We equip offices and small machine rooms with 19-inch servers and network gear.
We need a lockable 24U server rack cabinet on casters, for dry indoor use.

1. Volume is 1,000 a year. The maker is a sheet-metal shop; no moulds or press dies will be made for this product.
2. It ships flat, and two people put it together with hand tools.
3. It takes 24U of equipment to EIA-310-D: 44.45 mm per U, hole columns 465.1 mm apart, 9.5 mm square holes, at least 450 mm clear, panels 482.6 mm wide.
4. Front and rear mounting faces adjust from 725 to 825 mm apart, in steps of 30 mm at most, with 60 mm free in front of the equipment.
5. It takes up to four of our shelves, 30 kg each: 480 mm wide, M5 side screws 535 mm apart front to back, at 44.45 mm pitch.
6. Overall at most 700 wide, 1,150 deep and 1,450 mm high. Empty mass at most 85 kg.
7. It is rolled in empty. In use it stands with its wheels free, on floors up to 15 mm out of level, with 450 kg of equipment.
8. Tilted 10 degrees any way, empty or evenly loaded, it neither tips nor yields.
9. A 40 kg unit drawn out, its centre 350 mm in front of the mounting face, must not tip the otherwise empty cabinet. For heavier units, sites add floor brackets, one M10 screw per corner.
10. A drawn-out unit may push one mounting column sideways with 200 N.
11. The front door shows status lights, opens 150 degrees, can be hung on either side, does not rattle, and holds a 200 N pull when locked.
12. Sides and back unlock and come off without tools. A 200 N push leaves no dent.
13. It cools 400 W without fans at 15 K rise, and has seats for four 120 mm fans, holes 105 mm apart.
14. Cables enter at the top and the lower rear, through openings of at least 250 x 40 mm. The back comes off without disturbing them.
15. Door and panels are earthed; the building's earth has an M6 lug.

---

## Loads worked out from the brief

I allow 73 kg for the cabinet, so 523 kg stands on the floor.

- **Uneven floor:** two feet on a diagonal may carry everything: 523 × 9.81 / 2 = 2,565 N each.
- **Tilt of 10 degrees:** 523 × 9.81 × sin 10° = 891 N along the slope. About half, 446 N, acts at the top of the frame.
- **All equipment hung at the front:** 450 × 9.81 / 2 = 2,207 N per front rail.
- **Sideways push:** 200 N at the middle of a rail held 1,060 mm apart gives 53 N m.

I take 140 MPa as the lowest yield of DC01 sheet and 235 MPa for S235. The program's spec names the brief's 450 kg, 400 W and 200 N sideways, since nothing here supports higher ratings.

## Where the main choices fall

| Question | Option | Result |
|---|---|---|
| Frame | One welded box | About 600 x 1,000 x 1,200 mm; can't ship flat |
| | Loose posts and bars | Every corner needs a stiff bolted joint |
| | **Welded base ring and two welded end frames, bolted together** | The ring is 70 mm thick, each end frame about 50 |
| Equipment weight | Rails hung from the frame, one M6 screw at each end | 1,100 N per screw; it slips at an estimated 990 N |
| | **Rails standing on the base** | The screws only hold them upright |
| Sway along the depth | Diagonal straps | Strong enough, but they cross the side openings |
| | **Shelf uprights with two screws at each end** | The shelves need uprights anyway |
| Standing in use | Braked casters | 261 kg each on a diagonal, against a rating of 200 kg |
| | **Casters for moving, feet for standing** | Feet are rated 500 kg each |

## Fitting 24U into the envelope

24U is 1,066.8 mm. An opening of 1,100 leaves 16.6 at each end for the sill, bolt heads and door stops. Above it is a 30 mm roof; below it a 70 mm base and 88 mm of floor clearance, 1,288 mm in all.

Across, each half is 253.5 mm of equipment room, a 32 mm depth member, 0.5 of play, a 12 mm panel and a 2 mm inset: 600 mm overall.

The rails are delivered 796 apart. That leaves 72 mm between the front rail and the screw on the door's cam.

## Base, feet and casters

The ring is folded from 2.28 mm steel. Each rail stands across the inner wall of a side channel, which passes the load to a 6.35 mm foot plate welded between the channel's walls.

Casters take the corners, 894 mm apart front to back, for stability while rolling. The feet sit 104 mm further in, so that a swivelling wheel clears the 70 mm pad by about 9 mm. This costs stance: the feet are only 343 mm from the middle. Each plate also has an M10 thread for the site's bracket.

A foot screwed right out under load would drop a corner. Each stem therefore runs on above its plate and carries a 4 x 24 mm spring pin, which meets the plate after 24 mm. The cabinet's weight lifts the pin off the plate, so only the spanner presses it there. Raising a foot's full 2,565 N takes about 2,565 × 0.2 × 0.012 = 6 N m. At 20 N m the M12 thread would press an unloaded foot's pin with about 20 / (0.2 × 0.012) = 8,300 N. The pin is cut at two sections of about 8 mm² each: 8,300 / 16 = 520 MPa, against an estimated 700 for spring steel in shear. Upward the feet have 30 mm before their stems meet the top of the base; the first 5 set the wheels down.

## Stopping the sway

Across the cabinet, the welded end frames resist. If all eight post ends share the moment evenly, each takes 446 × 1.125 / 8 = 63 N m, which puts about 103 MPa in the top bar at its bolt holes.

Along the depth, four uprights have eight ends: 446 × 1.06 / 8 = 59 N m each. Their screws lie 100 mm apart, so each takes 590 N. The neck beside the ear is 42.5 x 1.52 mm, a section modulus of 457 mm³, and reaches 129 MPa, without the shelves' load.

## Rails that take a sideways push

A plain angle, 28 mm across its face with a 23 mm web, has about 164 mm³ sideways and would reach 320 MPa. The rail therefore steps 30 mm outward behind its face. I estimate 90 MPa for this section, still to be tested. The step also narrows the path by which hot air could come forward.

Depth members have square holes at 25 mm pitch. Rails move from 696 to 896 apart without moving the uprights.

## A door that gets out of the way

At 90 degrees the door's inner edge stands 228.5 mm from the centre line, in the way of a panel reaching 241.3. The door must swing further. A pin halfway through the door's depth would drive its front corner into the post before 90 degrees, so the pins stand 6.5 mm in front of the face. The door then opens to 197 degrees.

A bought swing handle turns a steel cam behind the post. Its bevel draws the door on to two rubber bumpers and squeezes them by 0.7 mm. All four posts have hinge threads, so the door can hang on either side. A 3 mm acrylic pane shows the status lights.

## Panels, air and cables

Each panel stands on two tabs in the base and is held at the top by two slide latches and a cam lock. The side panels close against the depth members and tabs on the posts. A top-hat rib stiffens each panel.

400 W at 15 K needs 400 / (1.2 × 1,005 × 15) = 0.022 m³/s, or 22 l/s. Air enters mainly through the open base. It leaves through 1,200 cm² of rear slots, 203 cm² in the roof and the upper side slots. Six roof grilles have fan holes.

The rear panel's cable notch is open at its lower edge, so it lifts off the cables.

## Materials and processes

At 1,000 a year, turret punching and folding suit most pieces.

| Pieces | Material | Process and what it asks |
|---|---|---|
| Base sides and ends | DC01, 2.28 mm | Punch, fold, weld, paint; open sections for the torch |
| Posts, bottom bars; top bars | DC01, 1.52 and 2.28 mm; S235, 1.9 mm | Punch, fold, weld in a jig, paint |
| Depth members, rails; uprights | DC01, 1.9; 1.52 mm | Punch, fold, paint; holes clear of bends |
| Roof and door; panels and ribs | DC01, 1.21; 0.91 mm | Punch, fold, paint; repeated slots from one tool |
| Foot plates | S235, 6.35 mm | Laser, drill and tap; paint after welding |
| Cams; handle clamp | S235, 4.76; 2.28 mm | Laser, zinc; door cam ground, clamp folded |
| Hinge leaves | DC01, 1.9 mm | Laser, curl, zinc |
| Window strips; cable covers | DC01, 1.21 mm | Punch and fold; laser; paint |
| Window | Acrylic, 3 mm | Laser; room round the spacers for heat growth |

Casters, feet, handle, locks, latches, edge trims, bumpers, earth terminals and fasteners are bought. The feet's stems are drilled across for their pins.

## Order of assembly

1. Weld and paint the base ring and end frames.
2. Fit casters and feet, drive the pins through the feet's stems from the open underside of the base, then bolt on the end frames.
3. Screw in the depth members and connect the earth leads.
4. Clip in cage nuts; fit rails and uprights.
5. Bolt on the roof.
6. Build the door, fit its cam and hang it.
7. Fit latches and lock cams to the panels, stand them unlocked in the base, and tip them shut.
8. Fit the cable covers.

## Check against the brief

1. Volume and tooling: met; no dedicated moulds or dies.
2. Flat shipping: met; assembly by two people to be tested.
3. EIA-310-D: met as drawn; 451 mm clear. Whether the frame's tolerances use up that 1 mm is to be worked out.
4. Adjustment: met, in 25 mm steps. With 60 mm kept in front, the range is 696 to 846.
5. Shelves: met on drawn size, with 481 mm clear for 480; the same tolerances count here. Tilt and shelf load give 664 N per upright screw against an estimated 990 N; slip to be tested.
6. Size: met at 649 x 1,015 x 1,316 mm, with the wheels swivelled outward and the feet fully out. Mass: met, 73 kg.
7. Levelling: met; with the wheels 5 mm clear, the feet have 24 mm more. 450 kg: met for the feet, at 261 kg each against 500. Stresses in the base channels and foot plates are still to be worked out; proof load to be tested.
8. Tilt: tipping met, since it tips at about 20 degrees, with feet 266 mm from the middle and the centre of mass about 700 up. Yield: not shown for the upright necks. Their 129 MPa against 140 assumes even sharing and no shelves, so they need S235 or more width, worked out before release. The bottom bars are shallow, and if they let the post feet turn freely, the four upper post ends take 446 × 1.125 / 4 = 125 N m each and the top bars see about 205 MPa. DC01 would yield at 140, so the top bars are S235; 235 / 205 leaves 15% in hand. Welded corners, foot stems and screw slip to be tested. Fully out, each stem also bends under 891 / 4 × 0.1 = 22 N m, about 240 MPa in its core; the foot's maker must first give its yield.
9. Drawn-out unit: met. The cabinet holds 73 × 0.343 = 25 kg m, less about 3 for the open door. The unit takes 40 × 0.405 = 16, or 18 with the rail fully forward.
10. Sideways push: to be tested.
11. Door: window, 197 degree swing and either hand met. The cam reaches about 200 MPa at 200 N, below its 235 MPa yield; the door skin round the handle and rattle to be tested.
12. Panels: tool-free removal met; dent to be tested.
13. Fan seats: met, six. Cooling of 400 W: to be tested.
14. Cable openings: met with the covers off, about 287 x 47 mm at the roof and higher at the rear.
15. Earth: leads and M6 stud provided; resistance to be tested.

Weak spots remain. The casters must not move a loaded cabinet. A foot must not be forced at its lower stop, since a long spanner could shear the pin. This stays open: the foot needs a thicker pin or another stop. With rails 896 apart, only 22 mm is left behind the door cam's screw. The glazed door has just 84 cm² of slots, so the cabinet suits light heat loads.

design.py (build123d, millimetres) builds the pieces and their assembly, and ends with product, the parts list, where each made piece names the folder of its shop programs. Its other words: bodies: what moves as one, the first standing still; joins: how the copies of a body hold; joints: a tree, each at 0 in the pose drawn; stops: copies that meet at the end of a range; cables: drawn only; order: each copy with the way it comes from, and how far; show: about six seconds of the product at work; carries: the load of its use; yearly: how many are made in a year; spec: the ratings, loads, sizes and flows of such a product. Part 1 of 2:

FILE: design.py
"""24U 19-inch server cabinet: a bolted frame on a welded base, with a glazed door and three lift-off panels."""
from math import radians, tan

from build123d import *


THIN, SKIN, MEDIUM, THICK, HEAVY = 0.91, 1.21, 1.52, 1.9, 2.28  # sheet gauges; each bend's inside radius is one thickness
COLLAR_H, RELIEF, BASE_RELIEF = 1.2, 2, 2.5  # drawn and tapped collars, slits beside tabs
LIP_SHORT = 7  # return folds on the door's lock edge and the panels' upright edges are this much shorter than their flanges
CLEARANCE = {4: 4.5, 5: 5.5, 6: 6.6, 8: 9, 12: 13.5}
PITCH = {4: 0.7, 5: 0.8, 6: 1, 8: 1.25, 10: 1.5, 12: 1.75}

# Body
WIDTH, DEPTH, FLOOR_GAP, BASE_H, OPENING_H, ROOF_H = 600, 1000, 88, 70, 1100, 30
SILL_Z = FLOOR_GAP + BASE_H
MID_Z, TOP_Z = SILL_Z + OPENING_H / 2, SILL_Z + OPENING_H + ROOF_H
POST, POST_INSET = 40, 2
FACE_X, FACE_Y = WIDTH / 2 - POST_INSET, DEPTH / 2 - POST_INSET
ROOM_X = 507 / 2

# Base
SIDE_W, SIDE_LIP = 68, 12
END_W, END_WALL = 75, 50
PLATE_W, PLATE_L, PLATE_T = 63.2, 175, 6.35
PLATE_Y = DEPTH / 2 - HEAVY - PLATE_L / 2
CASTER_X, CASTER_Y, FOOT_Y = WIDTH / 2 - SIDE_W / 2, 447, 343
CASTER_H, WHEEL_D, WHEEL_W, TRAIL = 83, 65, 28, 26  # on its feet the cabinet holds the wheels 5 off the floor
CASTER_PLATE, CASTER_HOLES, FORK_T, AXLE_D = (62, 70, 3.5), (48, 56), 3.5, 10
ANCHOR_Y = 383  # an M10 thread under each corner takes the optional floor bracket or stabiliser
PAD_D, BELL_D, BELL_H, FOOT_HEX_H = 70, 50, 20, 8
FOOT_H, FOOT_DROP = 126, 24
FOOT_PIN = (4, 2.4, 24)  # a spring pin across the stem: outside, bore, length; it meets the foot plate before the foot can be screwed out
FOOT_PIN_Z = FLOOR_GAP + PLATE_T + FOOT_DROP + FOOT_PIN[0] / 2
NUT_SIZE = {5: (8, 6.2), 12: (18, 10.8)}  # across flats, height
FLANGE_NUT_SIZE = {6: (10, 6, 14.2), 8: (13, 8, 17.9)}  # DIN 6923
WELD_NUT_SIZE = {4: (7, 3.5), 8: (14, 6.5), 12: (19, 9.5)}  # DIN 928, square and without a pilot

# End frames
STOP_DEPTH, BAR_W, BAR_LIP = 20.5, 29, 9.5  # the bars' lips stop the door and the rear panel
STOP_Y = FACE_Y - STOP_DEPTH
POST_RETURN, BAR_LEG = 29, 16
STUD_SIZE = {5: (6.5, 0.8, 11.2), 6: (14, 1.5, 10), 8: (18, 2, 12)}  # weld studs: head, its height, thread length
BAR_TOP_Z = TOP_Z - SKIN - STUD_SIZE[8][1]
BOLT_XS, BOLT_Y = (-246, -200, 200, 246), STOP_Y - BAR_W / 2

# Depth members, rails and shelf uprights
MEMBER_H, MEMBER_W = 40, 32
MEMBER_L, MEMBER_Z = 2 * (FACE_Y - POST), (OPENING_H - MEMBER_H) / 2
MEMBER_SCREW_X, MEMBER_SCREW_PITCH, CLINCH_D = 278, 15, 8.7
STEP, STEPS, FIRST_STEP = 25, 17, 36
STEP_YS = [FIRST_STEP + STEP * i for i in range(STEPS)]
UNIT, UNITS, UNIT_HOLES, COLUMNS, SQUARE, RAIL_GAP = 44.45, 24, 15.875, 465.1, 9.5, 451  # EIA-310-D, which asks for 450 at least between the rails
RAIL_SPAN = 796  # as delivered; the rails move from hole to hole, 696 to 896 apart, while the uprights stay where they are
RAIL_Y, RAIL_SIDE, RAIL_SCREW = RAIL_SPAN / 2, 51, 12
RAIL_WEB, RAIL_WING, RAIL_WING_L, RAIL_WING_END = 23, 30, 920, 12
UPRIGHT_L, UPRIGHT_W, UPRIGHT_FACE, UPRIGHT_RISE, UPRIGHT_Y = 1078, 69, 25, 13, 510 / 2
UPRIGHT_LIP, UPRIGHT_EAR, UPRIGHT_SCREW_YS = 10, (55, 38), (STEP_YS[7], STEP_YS[11])

# Roof
SLOT_L, SLOT_W, SLOT_PITCH = 30, 4, 10
FAN_XS, FAN_YS, FAN_HOLES = (-122.5, 122.5), (-290, -50, 190), 105  # seats for 120 mm fans
GRILLE_PITCH, GRILLE_YS = 10.5, (43, 42, 40, 35, 27, 18)
COVER, COVER_SCREWS, COVER_Y = (330, 74), 310, 405
CABLE_HOLE, ROOF_LIP, TRIM_LEG, TRIM_T = (290, 50), 12, 5, 0.8

# Door
GAP, HINGE_GAP = 2, 10
DOOR_W, DOOR_H = 2 * (FACE_X - POST) - GAP - HINGE_GAP, 1095
DOOR_D, DOOR_SWING = 18, 197.2  # it swings until it meets the post
DOOR_X = (GAP - HINGE_GAP) / 2
WINDOW, WINDOW_R = (200, 865), 20
DOOR_VENT_X, DOOR_VENT_PITCH, DOOR_SLOTS = 148.5, 371, 12
PANE, PANE_T, SPACER_D = (256, 900), 3, 10
STRIP_W, STRIP_H, STRIP_STUD_X, STRIP_STUD_PITCH, STRIP_STUD_COUNT = 22, 10, 115, 280, 4
HINGE_L, HINGE_Z, HINGE_PROUD, KNUCKLES = 75, 486, 6.5, 5
HINGE_X, HINGE_Y = FACE_X - POST - HINGE_GAP / 2, -FACE_Y - HINGE_PROUD
PIN_D, CURL, KNUCKLE_PLAY, HINGE_SCREW_DEPTH, HINGE_SCREW_PITCH = 6, 290, 0.3, 11, 50
BUMPER, BUMPER_INSET = (15, 10, 20), (22, 7.5)  # inside the door's corners; the cam squeezes them by 0.7 against the bars

# Swing handle, locks and latches
HANDLE_X, HANDLE_W, HANDLE_L, SEAT_H, LEVER_H, SPINDLE_Y, KEY_Y, KEY_D = -207, 30, 125, 8, 10.5, 40, -32, 12
HANDLE_HOLE, SEAT_DEPTH, PIVOT_H, LEVER_TILT = (24, 104), 10, 5, 36
CLAMP_W, CLAMP_L, CLAMP_DEPTH, CLAMP_SCREW_PITCH = 31, 44, SEAT_DEPTH + 0.5, 20
CAM_T, CAM_SQUARE, DRIVE_L, DOOR_CAM, LOCK_CAM, CATCH_PLAY = 4.76, 8, 4, (58, 28), (40, 22), 0.6
RAMP_H, RAMP_ANGLE = 2.5, 20  # the door cam's lead-in
DOOR_CAM_DEPTH, CATCH_DEPTH = STOP_DEPTH, STOP_DEPTH + THICK
BOLT_DEPTH = CATCH_DEPTH + CATCH_PLAY
CATCH_W, CATCH_DROP = 50, 9
CAM_SLOT = (55, 10)
LOCK_HEAD_D, LOCK_D, LOCK_FLATS = 26, 19, 16
LATCH, LATCH_INSET, LATCH_DROP = (28, 41), 54, 22.5
LATCH_HOLE, LATCH_STROKE, LATCH_BITE, LATCH_GRIP = (22, 35), 8, 5, 1  # the barbs grip a panel with its paint

# Panels
PANEL_H = OPENING_H - 2.5
PANEL_Z = SILL_Z + PANEL_H / 2
SIDE_PANEL_W, SIDE_SLOTS, BAND_Y = MEMBER_L - 2 * GAP, 66, 376
SIDE_LATCH_Y = SILL_Z + OPENING_H - MEMBER_H - CATCH_DROP - LATCH_DROP - PANEL_Z
REAR_PANEL_W, REAR_SLOT, REAR_SLOT_PITCH, REAR_ROWS, REAR_FIELD_X = 2 * (FACE_X - POST - GAP), (80, 5), (90, 12), 76, 130
NOTCH_H, REAR_COVER_Y = 60, (COVER[1] - PANEL_H) / 2 + 1
REAR_LATCH_Y = SILL_Z + OPENING_H - BAR_LIP - LATCH_DROP - PANEL_Z
TAB_W, TAB_L, TAB_INSET, PANEL_PLAY, TAB_SLOT, PANEL_TILT = 30, 7, 55, 0.5, (35, 2.5), 7
SIDE_PANEL_D, REAR_PANEL_D = FACE_X - ROOM_X - MEMBER_W - PANEL_PLAY, STOP_DEPTH - PANEL_PLAY
MEMBER_LIP_L, POST_TAB_W, POST_TAB_L, POST_TAB_Z = 700, 30, 10, 150  # the side panels close against these
RIB_L, RIB_W, RIB_TOP, RIB_H = 700, 70, 36, 12

# Earth studs and tabs
EARTH_MAIN, EARTH_MEMBER, EARTH_POST_X, EARTH_DOOR_X, EARTH_PANEL = (160, 439), (272, 100), 277, 234, (224, 470)
TERMINAL_T, TERMINAL_L, BLADE_W, BLADE_H, BLADE_L, RECEPTACLE_L = 0.8, 17, 6.3, 4, 8, 18

BOTH = (-1, 1)
UP = (Align.CENTER, Align.CENTER, Align.MIN)
DOWN = (Align.CENTER, Align.CENTER, Align.MAX)


def section(t, *points):
    """The section of a folded strip; the metal lies to the left of the points."""
    near = [Vector(p) for p in points]
    left = [(b - a).normalized().rotate(Axis.Z, 90) * t for a, b in zip(near, near[1:])]
    far = [p + a + b for p, a, b in zip(near, [Vector()] + left, left + [Vector()])]
    with BuildSketch() as strip:
        Polygon(*near, *far[::-1], align=None)
        for p, q, a, b in zip(near[1:], far[1:], left, left[1:]):
            inside, outside = (q, p) if a.cross(b).Z > 0 else (p, q)
            fillet(strip.vertices().sort_by_distance(inside)[0], t)
            fillet(strip.vertices().sort_by_distance(outside)[0], 2 * t)
    return strip.sketch


def tray(w, h, depth, t, lips=()):
    """A sheet with its face on z = 0 and four flanges folded down, which close at the corners; lips: the sides in x that are folded in again."""
    with BuildPart() as part:
        for plane, span, length, turned in ((Plane.XZ, w, h, lips), (Plane.YZ, h, w, ())):
            left, right = [[(s * (span / 2 - depth + LIP_SHORT), -depth)] if s in turned else [] for s in BOTH]
            with BuildSketch(plane):
                add(section(t, *right, (span / 2, -depth), (span / 2, 0), (-span / 2, 0), (-span / 2, -depth), *left))
            extrude(amount=length / 2 - 2 * t, both=True)
            with BuildSketch(plane):
                for s in BOTH:
                    with Locations((s * (span - t) / 2, -2 * t)):
                        Rectangle(t, depth - (4 if s in turned else 2) * t, align=(Align.CENTER, Align.MAX))
            extrude(amount=length / 2 - t - 0.2, both=True)
    return part.part


def collar(d, t):
    """A drawn and tapped collar under a sheet whose face lies on z = 0."""
    Cylinder((d + t) / 2, t + COLLAR_H, align=DOWN)
    Cylinder(d / 2, t + COLLAR_H, align=DOWN, mode=Mode.SUBTRACT)


def hexagon(across_flats):
    RegularPolygon(across_flats / 2, 6, major_radius=False)


def grid(dx, dy, nx, ny):
    return GridLocations(dx, dy, nx, ny).local_locations


HINGE_SCREW_ZS = [a * HINGE_Z + b * HINGE_SCREW_PITCH / 2 for a in BOTH for b in BOTH]
MEMBER_SCREW_ZS = [a * MEMBER_Z + b * MEMBER_SCREW_PITCH / 2 for a in BOTH for b in BOTH]
STRIP_STUDS = grid(2 * STRIP_STUD_X, STRIP_STUD_PITCH, 2, STRIP_STUD_COUNT)


def make_base_side():
    with BuildPart() as part:
        with BuildSketch(Plane.XZ):
            add(section(HEAVY, (0, 0), (0, BASE_H), (-SIDE_W, BASE_H), (-SIDE_W, HEAVY), (-SIDE_W - SIDE_LIP, HEAVY)))
        extrude(amount=DEPTH / 2 - HEAVY, both=True)
        with BuildSketch(Plane.XY.offset(BASE_H)):
            with Locations([(BOLT_XS[-1] - WIDTH / 2, s * BOLT_Y) for s in BOTH]):
                Circle(CLEARANCE[8] / 2)
            with Locations([(THIN / 2 - POST_INSET - SIDE_PANEL_D, s * (SIDE_PANEL_W / 2 - TAB_INSET)) for s in BOTH]):
                Rectangle(*TAB_SLOT, rotation=90)
        extrude(amount=-HEAVY, mode=Mode.SUBTRACT)
    return part.part


def make_base_end():
    half = WIDTH / 2 - SIDE_W
    with BuildPart() as part:
        with BuildSketch(Plane.YZ):
            add(section(HEAVY, (END_W, BASE_H - END_WALL), (END_W, BASE_H), (0, BASE_H), (0, 0)))
        extrude(amount=half, both=True)
        with BuildSketch(Plane.XZ):  # its ears close the ends of the base sides
            Rectangle(WIDTH, BASE_H, align=(Align.CENTER, Align.MIN))
            with Locations((0, BASE_H)):
                Rectangle(2 * (half + BASE_RELIEF), 4 * HEAVY, mode=Mode.SUBTRACT)
        extrude(amount=-HEAVY)
        with Locations((0, HEAVY / 2, 0)):
            Box(2 * half, HEAVY, BASE_H - 2 * HEAVY, align=UP)
        with BuildSketch(Plane.XY.offset(BASE_H)):
            with Locations([(x, DEPTH / 2 - BOLT_Y) for x in BOLT_XS[1:3]]):
                Circle(CLEARANCE[8] / 2)
            with Locations([(s * (REAR_PANEL_W / 2 - TAB_INSET), POST_INSET + REAR_PANEL_D - THIN / 2) for s in BOTH]):
                Rectangle(*TAB_SLOT)
        extrude(amount=-HEAVY, mode=Mode.SUBTRACT)
    return part.part


CASTER_TAPS = [Pos(0, CASTER_Y - PLATE_Y) * p for p in grid(*CASTER_HOLES, 2, 2)]
PLATE_TAPS = {6: CASTER_TAPS, 10: [Pos(0, ANCHOR_Y - PLATE_Y)]}


def make_foot_plate():
    with BuildPart() as part:
        with BuildSketch():
            Rectangle(PLATE_W, PLATE_L)
            with Locations((0, FOOT_Y - PLATE_Y)):
                Circle(CLEARANCE[12] / 2, mode=Mode.SUBTRACT)
            for d, taps in PLATE_TAPS.items():
                with Locations(taps):
                    Circle(d / 2, mode=Mode.SUBTRACT)
        extrude(amount=PLATE_T)
    return part.part


def make_right_post():
    """Open at its inner corner; every post has the hinges' threads, so that the door can hang on either side. Two tabs back the side panel's edge."""
    stop = SIDE_PANEL_D + PANEL_PLAY
    root, zs = stop - 2 * MEDIUM, [OPENING_H / 2 + s * POST_TAB_Z for s in BOTH]
    with BuildPart() as part:
        with BuildSketch():
            add(section(MEDIUM, (-POST, STOP_DEPTH), (-POST, 0), (0, 0), (0, POST), (-POST_RETURN, POST)))
        extrude(amount=BAR_TOP_Z - THICK - SILL_Z)
        with Locations([(-root, POST, z) for z in zs]):
            Box(POST_RETURN, 4 * MEDIUM, POST_TAB_W + 2 * RELIEF, align=(Align.MAX, Align.CENTER, Align.CENTER), mode=Mode.SUBTRACT)
        with BuildSketch(*[Plane.XY.offset(z) for z in zs]):
            add(section(MEDIUM, (-root, POST), (-stop, POST), (-stop, POST + POST_TAB_L)))
        extrude(amount=POST_TAB_W / 2, both=True)
        with BuildSketch(Plane.XZ.offset(-POST)), Locations([(MEMBER_SCREW_X - FACE_X, OPENING_H / 2 + z) for z in MEMBER_SCREW_ZS]):
            Circle(CLINCH_D / 2)
        extrude(amount=MEDIUM, mode=Mode.SUBTRACT)
        with Locations([Pos(-POST, HINGE_SCREW_DEPTH, OPENING_H / 2 + z) * Rot(0, -90, 0) for z in HINGE_SCREW_ZS]):
            collar(4, MEDIUM)
    return part.part


def make_left_post():
    return mirror(make_right_post(), Plane.YZ)


def make_bottom_bar():
    """An angle whose ends reach into the posts; its lip is left out where cables cross the sill."""
    half, tongue = FACE_X - 2 * MEDIUM, POST - STOP_DEPTH - MEDIUM
    with BuildPart() as part:
        with BuildSketch(Plane.YZ):
            add(section(HEAVY, (0, BAR_LIP), (0, 0), (BAR_W, 0)))
        extrude(amount=half, both=True)
        with BuildSketch():
            with Locations([(s * half, BAR_W) for s in BOTH]):
                Rectangle(2 * (half - ROOM_X + 1), 2 * (BAR_W - tongue))
            with Locations([(x, BAR_W / 2) for x in BOLT_XS]):
                Circle(CLEARANCE[8] / 2)
        extrude(amount=HEAVY, mode=Mode.SUBTRACT)
        Box(CABLE_HOLE[0] + 2 * TRIM_LEG, 5 * HEAVY, BAR_LIP, align=UP, mode=Mode.SUBTRACT)
    return part.part


def make_top_bar():
    """A channel inside the roof; its longer leg is the door's stop and the rear panel's catch."""
    with BuildPart() as part:
        with BuildSketch(Plane.YZ):
            add(section(THICK, (BAR_W, -BAR_LEG), (BAR_W, 0), (0, 0), (0, SILL_Z + OPENING_H - BAR_LIP - BAR_TOP_Z)))
        extrude(amount=FACE_X - MEDIUM, both=True)
        with Locations([(x, BAR_W / 2) for x in BOLT_XS]):
            Hole(CLEARANCE[8] / 2)
    return part.part


def make_lower_member():
    with BuildPart() as part:
        add(tray(MEMBER_L, MEMBER_H, MEMBER_W, THICK))
        with BuildSketch(), Locations([(s * y, 0) for s in BOTH for y in STEP_YS]):
            Rectangle(SQUARE, SQUARE)  # for M6 cage nuts
        extrude(amount=-THICK, mode=Mode.SUBTRACT)
        with BuildSketch(Plane.YZ), Locations((0, ROOM_X - MEMBER_SCREW_X)), GridLocations(MEMBER_SCREW_PITCH, 0, 2, 1):
            Circle(CLEARANCE[6] / 2)
        extrude(amount=MEMBER_L / 2, both=True, mode=Mode.SUBTRACT)
    return part.part


def make_upper_member():
    """The same channel, with two catches for the latches, a slot for the lock's cam, and a lip that backs the side panel's top edge."""
    catch, under, top, lip_root = FACE_X - CATCH_DEPTH - ROOM_X, -MEMBER_H / 2, MEMBER_H / 2, MEMBER_W - 3 * THICK
    root, xs = catch - 2 * THICK, [s * (SIDE_PANEL_W / 2 - LATCH_INSET) for s in BOTH]
    with BuildPart() as part:
        add(make_lower_member())
        with BuildSketch(Plane.XZ.offset(-under)):
            with Locations([(x, -root) for x in xs]):
                Rectangle(CATCH_W + 2 * RELIEF, MEMBER_W, align=(Align.CENTER, Align.MAX))
            with Locations((0, -catch)):
                Rectangle(*CAM_SLOT, align=(Align.CENTER, Align.MIN))
        extrude(amount=-THICK, mode=Mode.SUBTRACT)
        with BuildSketch(*[Plane.YZ.offset(x) for x in xs]):
            add(section(THICK, (under, -root), (under, -catch), (under - CATCH_DROP, -catch)))
        extrude(amount=CATCH_W / 2, both=True)
        with Locations((0, top, -lip_root)):
            Box(MEMBER_LIP_L + 2 * RELIEF, 4 * THICK, MEMBER_W, align=DOWN, mode=Mode.SUBTRACT)
        with BuildSketch(Plane.YZ):
            add(section(THICK, (top - BAR_LIP, -MEMBER_W), (top, -MEMBER_W), (top, -lip_root)))
        extrude(amount=MEMBER_LIP_L / 2, both=True)
    return part.part


def make_mounting_rail():
    """It stands on the base. Between the members a wing steps outward: it takes the side load of a drawn-out unit and bars the way of hot air."""
    step = RAIL_WEB - THICK
    with BuildPart() as part:
        with BuildSketch():
            add(section(THICK, (RAIL_GAP / 2 - ROOM_X, 0), (0, 0), (0, step), (RAIL_WING, step), (RAIL_WING, RAIL_SIDE)))
        extrude(amount=OPENING_H / 2, both=True)
        for corner, kept in (((RAIL_WING_END, 0), RAIL_WING_L), ((-THICK, step - THICK), OPENING_H - 2 * (MEMBER_H + GAP))):  # room for latches and members
            with Locations(corner), Locations([(0, 0, s * (OPENING_H + kept) / 4) for s in BOTH]):
                Box(RAIL_SIDE, RAIL_SIDE, (OPENING_H - kept) / 2, align=(Align.MIN, Align.MIN, Align.CENTER), mode=Mode.SUBTRACT)
        with BuildSketch(Plane.XZ), Locations((COLUMNS / 2 - ROOM_X, 0)), GridLocations(0, UNIT, 1, UNITS), GridLocations(0, UNIT_HOLES, 1, 3):
            Rectangle(SQUARE, SQUARE)  # EIA-310-D universal pitch, for cage nuts
        extrude(amount=-THICK, mode=Mode.SUBTRACT)
        with BuildSketch(Plane.YZ), Locations([(RAIL_SCREW, s * MEMBER_Z) for s in BOTH]):
            Circle(CLEARANCE[6] / 2)
        extrude(amount=-THICK, mode=Mode.SUBTRACT)
    return part.part

def make_shelf_upright():
    """At each end its web runs on as a flat ear, so that two screws lie 100 apart and the uprights brace the frame along its depth."""
    face, web, body = MEDIUM - UPRIGHT_RISE, MEDIUM - UPRIGHT_FACE, UPRIGHT_L - 2 * (UPRIGHT_EAR[1] + RELIEF)
    with BuildPart() as part:
        with BuildSketch():
            add(section(MEDIUM, (0, -UPRIGHT_W), (0, web), (face, web), (face, -MEDIUM), (UPRIGHT_LIP - UPRIGHT_RISE, -MEDIUM)))
        extrude(amount=body / 2, both=True)
        with BuildSketch(Plane.YZ):
            with Locations((-UPRIGHT_W, 0)):
                Rectangle(UPRIGHT_W - UPRIGHT_FACE - MEDIUM, UPRIGHT_L, align=(Align.MIN, Align.CENTER))
                with GridLocations(0, UPRIGHT_L - UPRIGHT_EAR[1], 1, 2):
                    Rectangle(UPRIGHT_W + UPRIGHT_EAR[0], UPRIGHT_EAR[1], align=(Align.MIN, Align.CENTER))
            with Locations([(UPRIGHT_Y - y, s * MEMBER_Z) for y in UPRIGHT_SCREW_YS for s in BOTH]):
                Circle(CLEARANCE[6] / 2, mode=Mode.SUBTRACT)
        extrude(amount=-MEDIUM)
        with Locations(Pos(-UPRIGHT_RISE, -UPRIGHT_FACE / 2) * Rot(0, -90, 0)), GridLocations(UNIT, 0, UNITS - 1, 1):  # for shelves
            collar(5, MEDIUM)
    return part.part

def make_roof():
    grille = [(i * GRILLE_PITCH, s * GRILLE_YS[abs(i)]) for i in range(-5, 6) for s in BOTH] + [(i * GRILLE_PITCH, 0) for i in range(-3, 4)]
    with BuildPart() as part:
        add(tray(WIDTH, DEPTH, ROOF_H, SKIN))
        for plane, span, half in ((Plane.XZ, WIDTH, STOP_Y - BAR_W - 3), (Plane.YZ, DEPTH, FACE_X - POST - GAP)):
            with BuildSketch(plane), Locations((0, -ROOF_H)):
                Rectangle(span, 4 * SKIN)
            extrude(amount=half + RELIEF, both=True, mode=Mode.SUBTRACT)  # a small relief at each end of a lip
            with BuildSketch(plane):  # the lips keep the panels from being lifted out
                add(section(SKIN, (span / 2 - ROOF_LIP, -ROOF_H), (span / 2, -ROOF_H), (span / 2, -ROOF_H / 2)))
                mirror(about=Plane.YZ)
            extrude(amount=half, both=True)
        with BuildSketch(), Locations([(x, y) for x in FAN_XS for y in FAN_YS]):
            with Locations(grille):
                SlotOverall(SLOT_L, SLOT_W, rotation=90)
            with GridLocations(FAN_HOLES, FAN_HOLES, 2, 2):
                Circle(CLEARANCE[4] / 2)
        extrude(amount=-SKIN, mode=Mode.SUBTRACT)
        with Locations((0, COVER_Y)):
            Box(*CABLE_HOLE, SKIN, align=DOWN, mode=Mode.SUBTRACT)
            with GridLocations(COVER_SCREWS, 0, 2, 1):
                Hole(CLEARANCE[4] / 2)
    return part.part


def make_cable_cover():
    with BuildPart() as part:
        with BuildSketch():
            RectangleRounded(*COVER, 3)
            with GridLocations(COVER_SCREWS, 0, 2, 1):
                Circle(CLEARANCE[4] / 2, mode=Mode.SUBTRACT)
        extrude(amount=SKIN)
    return part.part


def panel(w, depth, latch_y):
    """A lift-off panel with cut-outs for two latches and a lock, and two tabs that stand in the base."""
    sill, root, xs = -PANEL_H / 2, depth - 3 * THIN, [s * (w / 2 - TAB_INSET) for s in BOTH]
    with BuildPart() as part:
        add(tray(w, PANEL_H, depth, THIN, lips=BOTH))
        with Locations([(x, sill, -root) for x in xs]):
            Box(TAB_W + 2 * RELIEF, 4 * THIN, depth, align=DOWN, mode=Mode.SUBTRACT)
        with BuildSketch(*[Plane.YZ.offset(x) for x in xs]):
            add(section(THIN, (sill, -root), (sill, THIN - depth), (sill - TAB_L, THIN - depth)))
        extrude(amount=TAB_W / 2, both=True)
        with BuildSketch():
            with Locations((0, latch_y)):
                Circle(LOCK_D / 2 + 0.1)  # double-D hole of a 19 mm cam lock
                Rectangle(LOCK_FLATS + 0.2, 2 * LOCK_D, mode=Mode.INTERSECT)
                with GridLocations(w - 2 * LATCH_INSET, 0, 2, 1):
                    Rectangle(*LATCH_HOLE)
        extrude(amount=-THIN, mode=Mode.SUBTRACT)
    return part.part


def make_side_panel():
    with BuildPart() as part:
        add(panel(SIDE_PANEL_W, SIDE_PANEL_D, SIDE_LATCH_Y))
        with BuildSketch(), GridLocations(SLOT_PITCH, 2 * BAND_Y, SIDE_SLOTS, 2):
            SlotOverall(SLOT_L, SLOT_W, rotation=90)
        extrude(amount=-THIN, mode=Mode.SUBTRACT)
    return part.part


def make_rear_panel():
    """Slots over its whole height let the exhaust out. The cable entry is open to the lower edge, so that the panel lifts off the cables."""
    with BuildPart() as part:
        add(panel(REAR_PANEL_W, REAR_PANEL_D, REAR_LATCH_Y))
        with BuildSketch():
            with GridLocations(2 * REAR_FIELD_X, 0, 2, 1), GridLocations(*REAR_SLOT_PITCH, 2, REAR_ROWS):
                SlotOverall(*REAR_SLOT)
            with Locations((0, -PANEL_H / 2)):
                Rectangle(CABLE_HOLE[0], 2 * NOTCH_H)
            with Locations([(s * COVER_SCREWS / 2, REAR_COVER_Y) for s in BOTH]):
                Circle(CLEARANCE[4] / 2)
        extrude(amount=-REAR_PANEL_D, mode=Mode.SUBTRACT)
    return part.part


def make_panel_rib():
    foot, web = RIB_W / 2, RIB_TOP / 2 - THIN
    with BuildPart() as part:
        with BuildSketch(Plane.XZ):
            add(section(THIN, (-foot, 0), (-web, 0), (-web, RIB_H - THIN), (web, RIB_H - THIN), (web, 0), (foot, 0)))
        extrude(amount=RIB_L / 2, both=True)
    return part.part


def make_door():
    with BuildPart() as part:
        add(tray(DOOR_W, DOOR_H, DOOR_D, SKIN, lips=[-1]))
        with BuildSketch():
            RectangleRounded(*WINDOW, WINDOW_R)
            with GridLocations(2 * DOOR_VENT_X, DOOR_VENT_PITCH, 2, 3), GridLocations(0, SLOT_PITCH, 1, DOOR_SLOTS):
                SlotOverall(SLOT_L, SLOT_W)
            with Locations((HANDLE_X, 0)):
                SlotOverall(HANDLE_HOLE[1], HANDLE_HOLE[0], rotation=90)
        extrude(amount=-SKIN, mode=Mode.SUBTRACT)
        with Locations([Pos(DOOR_W / 2, y, -HINGE_SCREW_DEPTH) * Rot(0, 90, 0) for y in HINGE_SCREW_ZS]):
            collar(4, SKIN)
    return part.part


def make_window():
    with BuildPart() as part:
        with BuildSketch():
            RectangleRounded(*PANE, 5)
            with Locations(STRIP_STUDS):
                Circle(SPACER_D / 2 + 1, mode=Mode.SUBTRACT)  # room for the acrylic to grow round the spacers, which take the nuts' force
        extrude(amount=PANE_T)
    return part.part


def make_window_strip():
    edge = PANE[0] / 2 - STRIP_STUD_X
    with BuildPart() as part:
        with BuildSketch(Plane.XZ):
            add(section(SKIN, (edge - STRIP_W, 0), (edge, 0), (edge, STRIP_H)))
        extrude(amount=PANE[1] / 2, both=True)
        with GridLocations(0, STRIP_STUD_PITCH, 1, STRIP_STUD_COUNT):
            Hole(CLEARANCE[5] / 2)
    return part.part


def hinge_leaf(knuckles):
    """A leaf curled round the z axis; knuckles: which fifths of the length are its own."""
    r, pitch = HINGE_GAP / 2, HINGE_L / KNUCKLES
    with BuildPart() as part:
        with BuildSketch(Plane.XZ), Locations((r - THICK / 2, 0)):
            Rectangle(THICK, HINGE_L)
        revolve(axis=Axis((0, 0, 0), (0, 0, -1)), revolution_arc=CURL)
        with Locations((r - THICK, 0)):
            Box(THICK, HINGE_PROUD + DOOR_D, HINGE_L, align=(Align.MIN, Align.MIN, Align.CENTER))
        with Locations([(0, 0, (i - KNUCKLES // 2) * pitch) for i in range(KNUCKLES) if i not in knuckles]):
            Box(2 * HINGE_GAP, 2 * HINGE_PROUD, pitch + KNUCKLE_PLAY, mode=Mode.SUBTRACT)
        with BuildSketch(Plane.YZ.offset(r)), Locations((HINGE_PROUD + HINGE_SCREW_DEPTH, 0)), GridLocations(0, HINGE_SCREW_PITCH, 1, 2):
            Circle(CLEARANCE[4] / 2)
        extrude(amount=-THICK, mode=Mode.SUBTRACT)
    return part.part


def make_post_leaf():
    return hinge_leaf((0, 2, 4))


def make_door_leaf():
    return hinge_leaf((1, 3))


def cam(length, width):
    with BuildPart() as part:
        with BuildSketch():
            SlotCenterPoint((0, (length - width / 2) / 2), (0, 0), width)
            Rectangle(CAM_SQUARE + 0.2, CAM_SQUARE + 0.2, mode=Mode.SUBTRACT)
        extrude(amount=-CAM_T)
    return part.part


def make_door_cam():
    """Its bevelled rim rides up behind the post and draws the door on to its bumpers."""
    with BuildPart() as part:
        add(cam(*DOOR_CAM))
        face = part.faces().sort_by(Axis.Z)[-1]
        chamfer(face.outer_wire().edges(), RAMP_H / tan(radians(RAMP_ANGLE)), RAMP_H, reference=face)
    return part.part


def make_lock_cam():
    return cam(*LOCK_CAM)


def make_handle_clamp():
    """A bridge that stands on the door and clear of the handle's seat, so that its screws squeeze the door."""
    half, leg = CLAMP_W / 2, SKIN - CLAMP_DEPTH
    with BuildPart() as part:
        with BuildSketch(Plane.XZ):
            add(section(HEAVY, (half, leg), (half, HEAVY), (-half, HEAVY), (-half, leg)))
        extrude(amount=CLAMP_L / 2, both=True)
        with GridLocations(0, CLAMP_SCREW_PITCH, 1, 2):
            Hole(CLEARANCE[4] / 2)
    return part.part


# Bought units, drawn to their outside sizes; their springs, wafers, stops and balls, and the nuts' cages and inserts, are left out
def lever_outline(play):
    with BuildSketch() as outline:
        with BuildLine():
            top, bottom, waist, foot = 9 + play, 12.5 + play, 15, -48
            ThreePointArc((-top, SPINDLE_Y), (0, SPINDLE_Y + top), (top, SPINDLE_Y))
            ThreePointArc((-bottom, foot), (0, foot - bottom), (bottom, foot))
            for s in BOTH:
                Line((s * top, SPINDLE_Y), (s * top, waist))
                Spline((s * top, waist), (s * bottom, foot), tangents=((0, -1), (0, -1)))
        make_face()
    return outline.sketch


def cam_drive(depth):
    """The square that turns a cam, tapped M5."""
    with Locations((0, 0, -depth)):
        Box(CAM_SQUARE, CAM_SQUARE, DRIVE_L, align=DOWN)
    with Locations((0, 0, -depth - DRIVE_L)):
        Cylinder(5 / 2, 10, align=UP, mode=Mode.SUBTRACT)


def key_plug(d, face, back):
    with BuildPart() as part:
        with Locations((0, 0, face)):
            Cylinder(d / 2, face - back, align=DOWN)
            chamfer(part.edges().sort_by(Axis.Z)[-1], 0.5)
            Box(1.8, 7.5, 8, align=DOWN, mode=Mode.SUBTRACT)
    return part.part


def make_handle_seat():
    with BuildPart() as part:
        with BuildSketch():
            SlotOverall(HANDLE_L, HANDLE_W, rotation=90)
        extrude(amount=SEAT_H)
        fillet(part.edges().group_by(Axis.Z)[-1], 5)
        with BuildSketch():
            SlotOverall(HANDLE_HOLE[1] - 0.4, HANDLE_HOLE[0] - 0.4, rotation=90)
        extrude(amount=-SEAT_DEPTH)
        with BuildSketch(Plane.XY.offset(PIVOT_H)):
            add(lever_outline(0.3))
        extrude(amount=SEAT_H, mode=Mode.SUBTRACT)
        with Locations((0, SPINDLE_Y)):
            Cylinder(10, DOOR_CAM_DEPTH - 0.2, align=DOWN)
            Hole(7.05)
        with Locations((0, SPINDLE_Y, -2)):
            Cylinder(10, 2 * SEAT_H, align=UP, mode=Mode.SUBTRACT)
        with BuildSketch(), Locations((0, KEY_Y - 3.5)):
            SlotOverall(25, 17, rotation=90)
        extrude(amount=SEAT_DEPTH, both=True, mode=Mode.SUBTRACT)
        with Locations((0, 0, -SEAT_DEPTH)), GridLocations(0, CLAMP_SCREW_PITCH, 1, 2):
            Cylinder(4 / 2, 9, align=UP, mode=Mode.SUBTRACT)
    return part.part


def make_handle_spindle():
    with BuildPart() as part:
        Cylinder(9.5, 1.9, align=DOWN)
        Cylinder(7, DOOR_CAM_DEPTH, align=DOWN)
        with BuildSketch(Plane.YZ), Locations((0, PIVOT_H)):
            SlotCenterPoint((0, -PIVOT_H / 2), (0, 0), 7)
            Circle(1.55, mode=Mode.SUBTRACT)
        extrude(amount=3, both=True)
        cam_drive(DOOR_CAM_DEPTH)
    return part.part


def make_handle_lever():
    with BuildPart() as part:
        with BuildSketch(Plane.XY.offset(LEVER_H)):
            add(lever_outline(0))
        extrude(amount=PIVOT_H + 0.2 - LEVER_H)
        fillet(part.edges().group_by(Axis.Z)[-1], 4)
        with Locations(Pos(0, SPINDLE_Y, PIVOT_H) * Rot(0, 90, 0)):  # the fork and its pin
            Cylinder(3.5, 14)
            Box(8.4, 12, 6.2, mode=Mode.SUBTRACT)
            Cylinder(1.5, 14)
        with Locations((0, KEY_Y, LEVER_H)):
            Cylinder(8, LEVER_H + SEAT_DEPTH, align=DOWN)
            Hole(KEY_D / 2 + 0.05)
    return part.part


def make_handle_plug():
    with BuildPart() as part:
        add(key_plug(KEY_D, LEVER_H + 0.3, -SEAT_DEPTH - 0.1))
        with BuildSketch(Plane.XY.offset(-SEAT_DEPTH - 0.1)):  # the tongue that locks the lever in its seat
            SlotCenterPoint((4, 0), (0, 0), 8)
            Circle(7)
        extrude(amount=-2)
    return part.part


def make_lock_barrel():
    with BuildPart() as part:
        Cylinder(LOCK_D / 2, BOLT_DEPTH - 0.2, align=DOWN)
        Box(LOCK_FLATS, LOCK_D, BOLT_DEPTH, align=DOWN, mode=Mode.INTERSECT)
        Cylinder(LOCK_HEAD_D / 2, 4, align=UP)
        fillet(part.edges().sort_by(Axis.Z)[-1], 3.5)
        with Locations((0, 0, 4)):
            CounterBoreHole(KEY_D / 2 + 0.05, 7.55, 2)
    return part.part


def make_lock_plug():
    with BuildPart() as part:
        add(key_plug(15, 4.3, 2.1))
        with Locations((0, 0, 2.1)):
            Cylinder(KEY_D / 2, BOLT_DEPTH + 2.1, align=DOWN)
        cam_drive(BOLT_DEPTH)
    return part.part


def make_latch_housing():
    w, h = LATCH_HOLE[0] - 0.2, LATCH_HOLE[1] - 0.2
    with BuildPart() as part:
        with BuildSketch():
            RectangleRounded(*LATCH, 3)
        extrude(amount=2)
        fillet(part.edges().group_by(Axis.Z)[-1], 1)
        Box(w, h, 10, align=DOWN)
        chamfer(part.edges().group_by(Axis.Z)[0].sort_by(Axis.Y)[0], 1.5, 8, reference=part.faces().sort_by(Axis.Z)[0])
        with BuildSketch(Plane.XZ):  # barbs that snap behind the panel
            Polygon((-w / 2, -6), (w / 2, -6), (w / 2 + 0.6, -LATCH_GRIP), (-w / 2 - 0.6, -LATCH_GRIP), align=None)
        extrude(amount=5, both=True)
        Box(w - 4, h - 4, 8, align=DOWN, mode=Mode.SUBTRACT)
        Box(12.4, h - 8, 20, mode=Mode.SUBTRACT)
    return part.part


def make_latch_slider():
    tip, top = LATCH_DROP + LATCH_BITE, LATCH_HOLE[1] / 2 - 2.2
    with BuildPart() as part:
        with Locations((0, LATCH_STROKE / 2, -0.1)):
            Box(LATCH_HOLE[0] - 4.6, 2 * top - LATCH_STROKE, 7.8, align=DOWN)
        with BuildSketch(Plane.YZ):  # the arm and its bevelled bolt
            Polygon((-2, -7), (-2, -BOLT_DEPTH - 8), (tip - 7, -BOLT_DEPTH - 8), (tip, -BOLT_DEPTH - 1), (tip, -BOLT_DEPTH), (6, -BOLT_DEPTH), (6, -7), align=None)
        extrude(amount=6, both=True)
        with Locations((0, 8, 0)):  # finger recess and grip ribs
            Box(11, 9, 5, align=DOWN, mode=Mode.SUBTRACT)
        with Locations((0, 2, -0.1), (0, -3, -0.1)):
            Box(12, 2.5, 2, align=UP)
    return part.part


def make_caster_plate():
    with BuildPart() as part:
        with BuildSketch():
            RectangleRounded(*CASTER_PLATE[:2], 6)
            with GridLocations(*CASTER_HOLES, 2, 2):
                Circle(CLEARANCE[6] / 2, mode=Mode.SUBTRACT)
        extrude(amount=-CASTER_PLATE[2])
        Cylinder(22, 9.9, align=DOWN)  # ball race and king pin
        Cylinder(5, 15, align=DOWN)
        with Locations((0, 0, -13.1)):
            Cylinder(9, 3, align=DOWN)
    return part.part


def make_caster_fork():
    axle, inner = WHEEL_D / 2 - CASTER_H, WHEEL_W / 2 + 1.5
    with BuildPart() as part:
        with BuildSketch(Plane.YZ):
            with BuildLine():
                Polyline((-TRAIL - 9, axle), (-TRAIL - 2, -24), (-16, -10), (22, -10), (22, -24), (-TRAIL + 5.4, axle - 7.2))
                RadiusArc((-TRAIL + 5.4, axle - 7.2), (-TRAIL - 9, axle), 9)
            make_face()
        extrude(amount=inner + FORK_T, both=True)
        with BuildSketch(Plane.XY.offset(-13)):
            SlotCenterPoint((0, -TRAIL), (0, 0), 2 * inner)
        extrude(amount=-FLOOR_GAP, mode=Mode.SUBTRACT)
        with Locations((0, 0, -10)):
            Cylinder(22, 3, align=DOWN)
            Cylinder(5.05, 3, align=DOWN, mode=Mode.SUBTRACT)
        with Locations(Pos(0, -TRAIL, axle) * Rot(0, 90, 0)):  # riveted axle
            Cylinder(AXLE_D / 2, 2 * inner)
            with Locations([(0, 0, s * (inner + FORK_T)) for s in BOTH]):
                Cylinder(7, 4)
    return part.part


def make_caster_wheel():
    with BuildPart() as part:
        Cylinder(WHEEL_D / 2, WHEEL_W)
        fillet(part.edges().filter_by(GeomType.CIRCLE), 3)
        with Locations([(0, 0, s * WHEEL_W / 2) for s in BOTH]):
            Cylinder(WHEEL_D / 2 - 10, 6, mode=Mode.SUBTRACT)
        Cylinder(12, WHEEL_W + 2.6)
        Hole(AXLE_D / 2 + 0.05)
    return part.part


def make_foot():
    with BuildPart() as part:
        with BuildSketch(Plane.XZ):
            with BuildLine():
                Polyline((BELL_D / 2, 3), (PAD_D / 2, 2), (PAD_D / 2, 0), (BELL_D / 2 - 2, 0))
                RadiusArc((BELL_D / 2 - 2, 0), (0, BELL_H - 3), -24)
                Polyline((0, BELL_H - 3), (0, FOOT_H), (6, FOOT_H), (6, BELL_H), (9, BELL_H))
                RadiusArc((9, BELL_H), (BELL_D / 2, 3), 26)
            make_face()
        revolve(axis=Axis.Z)
        with Locations((0, 0, BELL_H)):
            add(make_nut(10, NUT_SIZE[12][0], FOOT_HEX_H))
        with Locations(Pos(0, 0, FOOT_PIN_Z) * Rot(90, 0, 0)):
            Cylinder(FOOT_PIN[0] / 2, 20, mode=Mode.SUBTRACT)
    return part.part


def make_screw(d, length):
    """ISO 7380-2 flanged button head. Teeth under the flange lock it and bite through the paint; drawn smooth"""
    head_r, head_h, flange_d, key = {4: (3.6, 2.2, 9.4, 2.5), 5: (4.4, 2.75, 11.8, 3), 6: (5, 3.3, 13.6, 4), 8: (6.6, 4.4, 17.8, 5)}[d]
    with BuildPart() as part:
        Cylinder(head_r, head_h, align=UP)
        fillet(part.edges().sort_by(Axis.Z)[-1], 0.6 * head_h)
        Cylinder(flange_d / 2, 0.2 * d, align=UP)
        Cylinder(d / 2, length, align=DOWN)
        with BuildSketch(Plane.XY.offset(head_h)):
            hexagon(key)
        extrude(amount=-0.6 * head_h, mode=Mode.SUBTRACT)
    return part.part


def make_nut(d, across_flats, height):
    with BuildPart() as part:
        Cylinder(0.6 * across_flats, height, align=UP)
        chamfer(part.edges().filter_by(GeomType.CIRCLE), 0.08 * across_flats)
        with BuildSketch():
            hexagon(across_flats)
            Circle(d / 2, mode=Mode.SUBTRACT)
        extrude(amount=height, mode=Mode.INTERSECT)
    return part.part


def make_weld_nut(d):
    side, height = WELD_NUT_SIZE[d]
    with BuildPart() as part:
        Box(side, side, height, align=UP)
        Hole(d / 2)
    return part.part


def make_flange_nut(d):
    across_flats, height, flange_d = FLANGE_NUT_SIZE[d]
    with BuildPart() as part:
        add(make_nut(d, across_flats, height))
        Cylinder(flange_d / 2, 1.2, align=UP)
        Hole(d / 2)
    return part.part


def make_weld_stud(d):
    head_d, head_h, length = STUD_SIZE[d]
    with BuildPart() as part:
        Cylinder(head_d / 2, head_h, align=UP)
        Cylinder(d / 2, head_h + length, align=UP)
    return part.part


def make_clinch_nut():
    with BuildPart() as part:
        Cylinder(5.5, 4, align=UP)
        Cylinder(CLINCH_D / 2, 0.9, align=DOWN)
        Hole(3)
    return part.part


def make_cage_nut():
    """The bonding kind: the hardened teeth of its seat cut through the member's paint as its screw is tightened."""
    with BuildPart() as part:
        Box(12, 12, 5.5, align=UP)
        with BuildSketch(Plane.XZ), GridLocations(2, 0, 6, 1):
            Rectangle(1.2, 1.2, rotation=45)
        extrude(amount=6, both=True, mode=Mode.SUBTRACT)
        Box(SQUARE - 0.2, SQUARE - 0.2, 1, align=UP)
        Box(SQUARE - 0.2, SQUARE - 0.2, THICK - 0.2, align=DOWN)
        Box(SQUARE - 1.2, SQUARE, THICK, align=DOWN, mode=Mode.SUBTRACT)
        Hole(3)
    return part.part


def make_hinge_pin():
    with BuildPart() as part:
        Cylinder(PIN_D / 2, HINGE_L)
        with Locations((0, 0, HINGE_L / 2)):
            Cylinder(4, 1.2, align=UP)  # it hangs by its head
            Cylinder(HINGE_GAP / 2 - THICK + 0.02, 12, align=DOWN)  # the knurl is 0.3 tight in the top knuckle; drawn as pressed in
    return part.part

def make_ring_terminal():
    with BuildPart() as part:
        with BuildSketch():
            Circle(6)
            Rectangle(4, 16, align=(Align.CENTER, Align.MIN))
            Circle(3.2, mode=Mode.SUBTRACT)
        extrude(amount=TERMINAL_T)
        with Locations(Pos(0, TERMINAL_L, 2.2) * Rot(90, 0, 0)):
            Cylinder(2.2, 9, align=UP)
    return part.part


def make_earth_tab():
    """A 6.3 x 0.8 blade to DIN 46244, on a foot for two spot welds."""
    with BuildPart() as part:
        with BuildSketch(Plane.YZ):
            add(section(TERMINAL_T, (-6, 0), (-2, 0), (-2, BLADE_H), (BLADE_L, BLADE_H)))
        extrude(amount=BLADE_W / 2, both=True)
        with Locations((0, -5)):
            Box(26, 12, TERMINAL_T, align=(Align.CENTER, Align.MAX, Align.MIN))
    return part.part


def make_receptacle():
    with BuildPart() as part:
        Box(BLADE_W + 2, RECEPTACLE_L, 4, align=(Align.CENTER, Align.MIN, Align.CENTER))
        Box(BLADE_W + 0.2, 2 * BLADE_L + 1, TERMINAL_T - 0.04, mode=Mode.SUBTRACT)  # its springs grip the blade
    return part.part


def make_ring(outside, bore, height):
    with BuildPart() as part:
        Cylinder(outside / 2, height, align=UP)
        Hole(bore / 2)
    return part.part


def edge_trim(w, h, t):
    """A U-section strip, pushed on to the edge of an opening of w by h in a sheet of t."""
    with BuildPart() as part:
        with Locations((0, 0, -t / 2)):
            Box(w + 2 * TRIM_LEG, h + 2 * TRIM_LEG, t + 2 * TRIM_T)
            Box(2 * w, 2 * h, t - 0.08, mode=Mode.SUBTRACT)  # its legs grip the sheet
            Box(w, h, t)
            Box(w - 4 * TRIM_T, h - 4 * TRIM_T, TRIM_LEG, mode=Mode.SUBTRACT)
    return part.part


def make_roof_trim():
    return edge_trim(*CABLE_HOLE, SKIN)


def make_notch_trim():
    return split(edge_trim(CABLE_HOLE[0], 2 * NOTCH_H, THIN), Plane.ZX.offset(3 * THIN))

def make_bumper():
    with BuildPart() as part:
        Box(*BUMPER, align=UP)
    return part.part


# Places. Halves run front, rear or right, left; panels run right, left, rear.
OVER = Rot(180, 0, 0)
HALVES = [Rot(0, 0, 0), Rot(0, 0, 180)]
CORNERS = [(sx, sy) for sy in BOTH for sx in (1, -1)]
FLIPS = [Pos(0, 0, MID_Z) * Rot(*turn) for turn in ((0, 0, 0), (0, 180, 0), (180, 0, 0), (0, 0, 180))]
PLATES = [Pos(sx * CASTER_X, sy * PLATE_Y, FLOOR_GAP) * Rot(0, 0, 90 - 90 * sy) for sx, sy in CORNERS]
CASTERS = [Pos(sx * CASTER_X, sy * CASTER_Y, FLOOR_GAP) for sx, sy in CORNERS]
WHEELS = [c * Pos(0, -TRAIL, WHEEL_D / 2 - CASTER_H) * Rot(0, 90, 0) for c in CASTERS]
FEET = [Pos(sx * CASTER_X, sy * FOOT_Y) for sx, sy in CORNERS]
BOLTS = [half * Pos(x, -BOLT_Y) for half in HALVES for x in BOLT_XS]
MEMBER_ENDS = [f * Pos(MEMBER_SCREW_X, -MEMBER_L / 2, z) * Rot(-90, 0, 0) for f in FLIPS for z in MEMBER_SCREW_ZS]
MEMBERS = [half * Pos(ROOM_X, 0, MID_Z) * Rot(90, -90, 0) for half in HALVES]
RAIL_FIXINGS = [f * Pos(ROOM_X, RAIL_SCREW - RAIL_Y, s * MEMBER_Z) * Rot(0, -90, 0) for f in FLIPS for s in BOTH]
UPRIGHT_FIXINGS = [f * Pos(ROOM_X, -y, s * MEMBER_Z) * Rot(0, -90, 0) for f in FLIPS for y in UPRIGHT_SCREW_YS for s in BOTH]
DOOR = Pos(DOOR_X, -FACE_Y, MID_Z) * Rot(90, 0, 0)
HANDLE = DOOR * Pos(HANDLE_X, 0)
SPINDLE = HANDLE * Pos(0, SPINDLE_Y)
HINGES = [Pos(HINGE_X, HINGE_Y, MID_Z + s * HINGE_Z) for s in BOTH]
BUMPERS = [DOOR * Pos(BUMPER_INSET[0] - DOOR_W / 2, s * (DOOR_H / 2 - BUMPER_INSET[1]), -SKIN) * OVER for s in BOTH]
PANELS = [(Rot(0, 0, turn) * Pos(0, -face, PANEL_Z) * Rot(90, 0, 0), w, y) for turn, face, w, y in (
    (90, FACE_X, SIDE_PANEL_W, SIDE_LATCH_Y), (-90, FACE_X, SIDE_PANEL_W, SIDE_LATCH_Y), (180, FACE_Y, REAR_PANEL_W, REAR_LATCH_Y))]
REAR = PANELS[2][0]
LOCKS = [p * Pos(0, y) for p, w, y in PANELS]
LATCHES = [p * Pos(s * (w / 2 - LATCH_INSET), y) for p, w, y in PANELS for s in BOTH]
CAMS = [lock * Pos(0, 0, -BOLT_DEPTH) for lock in LOCKS] + [SPINDLE * Pos(0, 0, -DOOR_CAM_DEPTH) * Rot(0, 0, 90)]
COVERS = [Pos(0, COVER_Y, TOP_Z), REAR * Pos(0, REAR_COVER_Y)]
COVER_FIXINGS = [c * Pos(s * COVER_SCREWS / 2, 0) for c in COVERS for s in BOTH]
PANE_BACK = DOOR * Pos(0, 0, -SKIN - PANE_T) * OVER
RIBS = [p * Pos(0, 0, -THIN) * OVER for p, w, y in PANELS]
STUDS = [PANE_BACK * p for p in STRIP_STUDS]
TABS = [p * Pos(*EARTH_PANEL, -THIN) * OVER for p, w, y in PANELS]
RECEPTACLES = [tab * Pos(0, 0, BLADE_H + TERMINAL_T / 2) for tab in TABS]
POST_EARTHS = [Pos(s * EARTH_POST_X, POST - FACE_Y, z) * Rot(-90, 0, 0) for s, z in ((1, PANEL_Z + EARTH_PANEL[1]), (1, MID_Z), (-1, MID_Z))]
EARTHS = [half * Pos(*EARTH_MEMBER, MID_Z + MEMBER_Z - MEMBER_H / 2) * Rot(0, 180, 0) for half in HALVES]  # for the side panels
EARTHS += [HALVES[1] * POST_EARTHS[0], POST_EARTHS[1], DOOR * Pos(EARTH_DOOR_X, 0, -SKIN) * OVER]  # for the rear panel and the door, and on the door
EARTHS += [POST_EARTHS[2], Pos(*EARTH_MAIN, SILL_Z)]  # for a door hung on the left, and for the building's earth wire on an M6 lug
EARTH_SEATS = [earth * Pos(0, 0, STUD_SIZE[6][1]) for earth in EARTHS]
TERMINALS = EARTH_SEATS[:5]


def copies(piece, places):
    return [place * piece for place in places]


if __name__ == "__main__":
    m6x10 = make_screw(6, 10)
    assembly = Compound(children=[
        *copies(make_base_side(), [h * Pos(WIDTH / 2, 0, FLOOR_GAP) for h in HALVES]),  # Base side
        *copies(make_base_end(), [h * Pos(0, -DEPTH / 2, FLOOR_GAP) for h in HALVES]),  # Base end
        *copies(make_foot_plate(), PLATES),  # Foot plate
        *copies(make_weld_nut(8), [b * Pos(0, 0, SILL_Z - HEAVY) * OVER for b in BOLTS]),  # Base weld nut
        *copies(make_weld_nut(12), [f * Pos(0, 0, FLOOR_GAP) * OVER for f in FEET]),  # Foot weld nut
        *copies(make_foot(), FEET),  # Levelling foot
        *copies(make_ring(*FOOT_PIN), [f * Pos(0, FOOT_PIN[2] / 2, FOOT_PIN_Z) * Rot(90, 0, 0) for f in FEET]),  # Foot pin
        *copies(make_nut(12, *NUT_SIZE[12]), [f * Pos(0, 0, BELL_H + FOOT_HEX_H) for f in FEET]),  # Foot lock nut
        *copies(make_caster_plate(), CASTERS),  # Caster plate
        *copies(make_caster_fork(), CASTERS),  # Caster fork
        *copies(make_caster_wheel(), WHEELS),  # Caster wheel
        *copies(m6x10, [p * tap * Pos(0, 0, -CASTER_PLATE[2]) * OVER for p in PLATES for tap in CASTER_TAPS]),  # Caster screw
        *copies(make_right_post(), [h * Pos(FACE_X, -FACE_Y, SILL_Z) for h in HALVES]),  # Right post
        *copies(make_left_post(), [h * Pos(-FACE_X, -FACE_Y, SILL_Z) for h in HALVES]),  # Left post
        *copies(make_bottom_bar(), [h * Pos(0, -STOP_Y, SILL_Z) for h in HALVES]),  # Bottom bar
        *copies(make_top_bar(), [h * Pos(0, -STOP_Y, BAR_TOP_Z) for h in HALVES]),  # Top bar
        *copies(make_screw(8, 12), [b * Pos(0, 0, SILL_Z + HEAVY) for b in BOLTS]),  # Frame bolt
        *copies(make_clinch_nut(), [p * Pos(0, 0, -MEDIUM) * OVER for p in MEMBER_ENDS]),  # Clinch nut
        *copies(make_lower_member(), [m * Pos(0, -MEMBER_Z) for m in MEMBERS]),  # Lower member
        *copies(make_upper_member(), [m * Pos(0, MEMBER_Z) for m in MEMBERS]),  # Upper member
        *copies(m6x10, [p * Pos(0, 0, THICK) for p in MEMBER_ENDS]),  # Member screw
        *copies(make_mounting_rail(), [f * Pos(ROOM_X, -RAIL_Y) for f in FLIPS]),  # Mounting rail
        *copies(make_shelf_upright(), [f * Pos(ROOM_X, -UPRIGHT_Y) for f in FLIPS]),  # Shelf upright
        *copies(make_cage_nut(), [p * Pos(0, 0, -THICK) * OVER for p in RAIL_FIXINGS + UPRIGHT_FIXINGS]),  # Cage nut
        *copies(m6x10, [p * Pos(0, 0, THICK) for p in RAIL_FIXINGS]),  # Rail screw
        *copies(m6x10, [p * Pos(0, 0, MEDIUM) for p in UPRIGHT_FIXINGS]),  # Upright screw
        Pos(0, 0, TOP_Z) * make_roof(),  # Roof-1
        *copies(make_weld_stud(8), [b * Pos(0, 0, TOP_Z - SKIN) * OVER for b in BOLTS]),  # Roof stud
        *copies(make_flange_nut(8), [b * Pos(0, 0, BAR_TOP_Z - THICK) * OVER for b in BOLTS]),  # Roof nut
        COVERS[0] * make_roof_trim(),  # Roof trim-1
        REAR * Pos(0, -PANEL_H / 2) * make_notch_trim(),  # Notch trim-1
        *copies(make_cable_cover(), [c * Pos(0, 0, TRIM_T) for c in COVERS]),  # Cable cover
        *copies(make_weld_nut(4), [p * Pos(0, 0, -t) * OVER for p, t in zip(COVER_FIXINGS, (SKIN, SKIN, THIN, THIN))]),  # Cover weld nut
        *copies(make_ring(9, 4.3, TRIM_T), COVER_FIXINGS),  # Cover washer
        *copies(make_screw(4, 8), [p * Pos(0, 0, TRIM_T + SKIN) for p in COVER_FIXINGS]),  # Cover screw
        *copies(make_side_panel(), [p for p, w, y in PANELS[:2]]),  # Side panel
        *copies(make_panel_rib(), RIBS),  # Panel rib
        REAR * make_rear_panel(),  # Rear panel-1
        *copies(make_latch_housing(), LATCHES),  # Latch housing
        *copies(make_latch_slider(), LATCHES),  # Latch slider
        *copies(make_lock_barrel(), LOCKS),  # Lock barrel
        *copies(make_lock_plug(), LOCKS),  # Lock plug
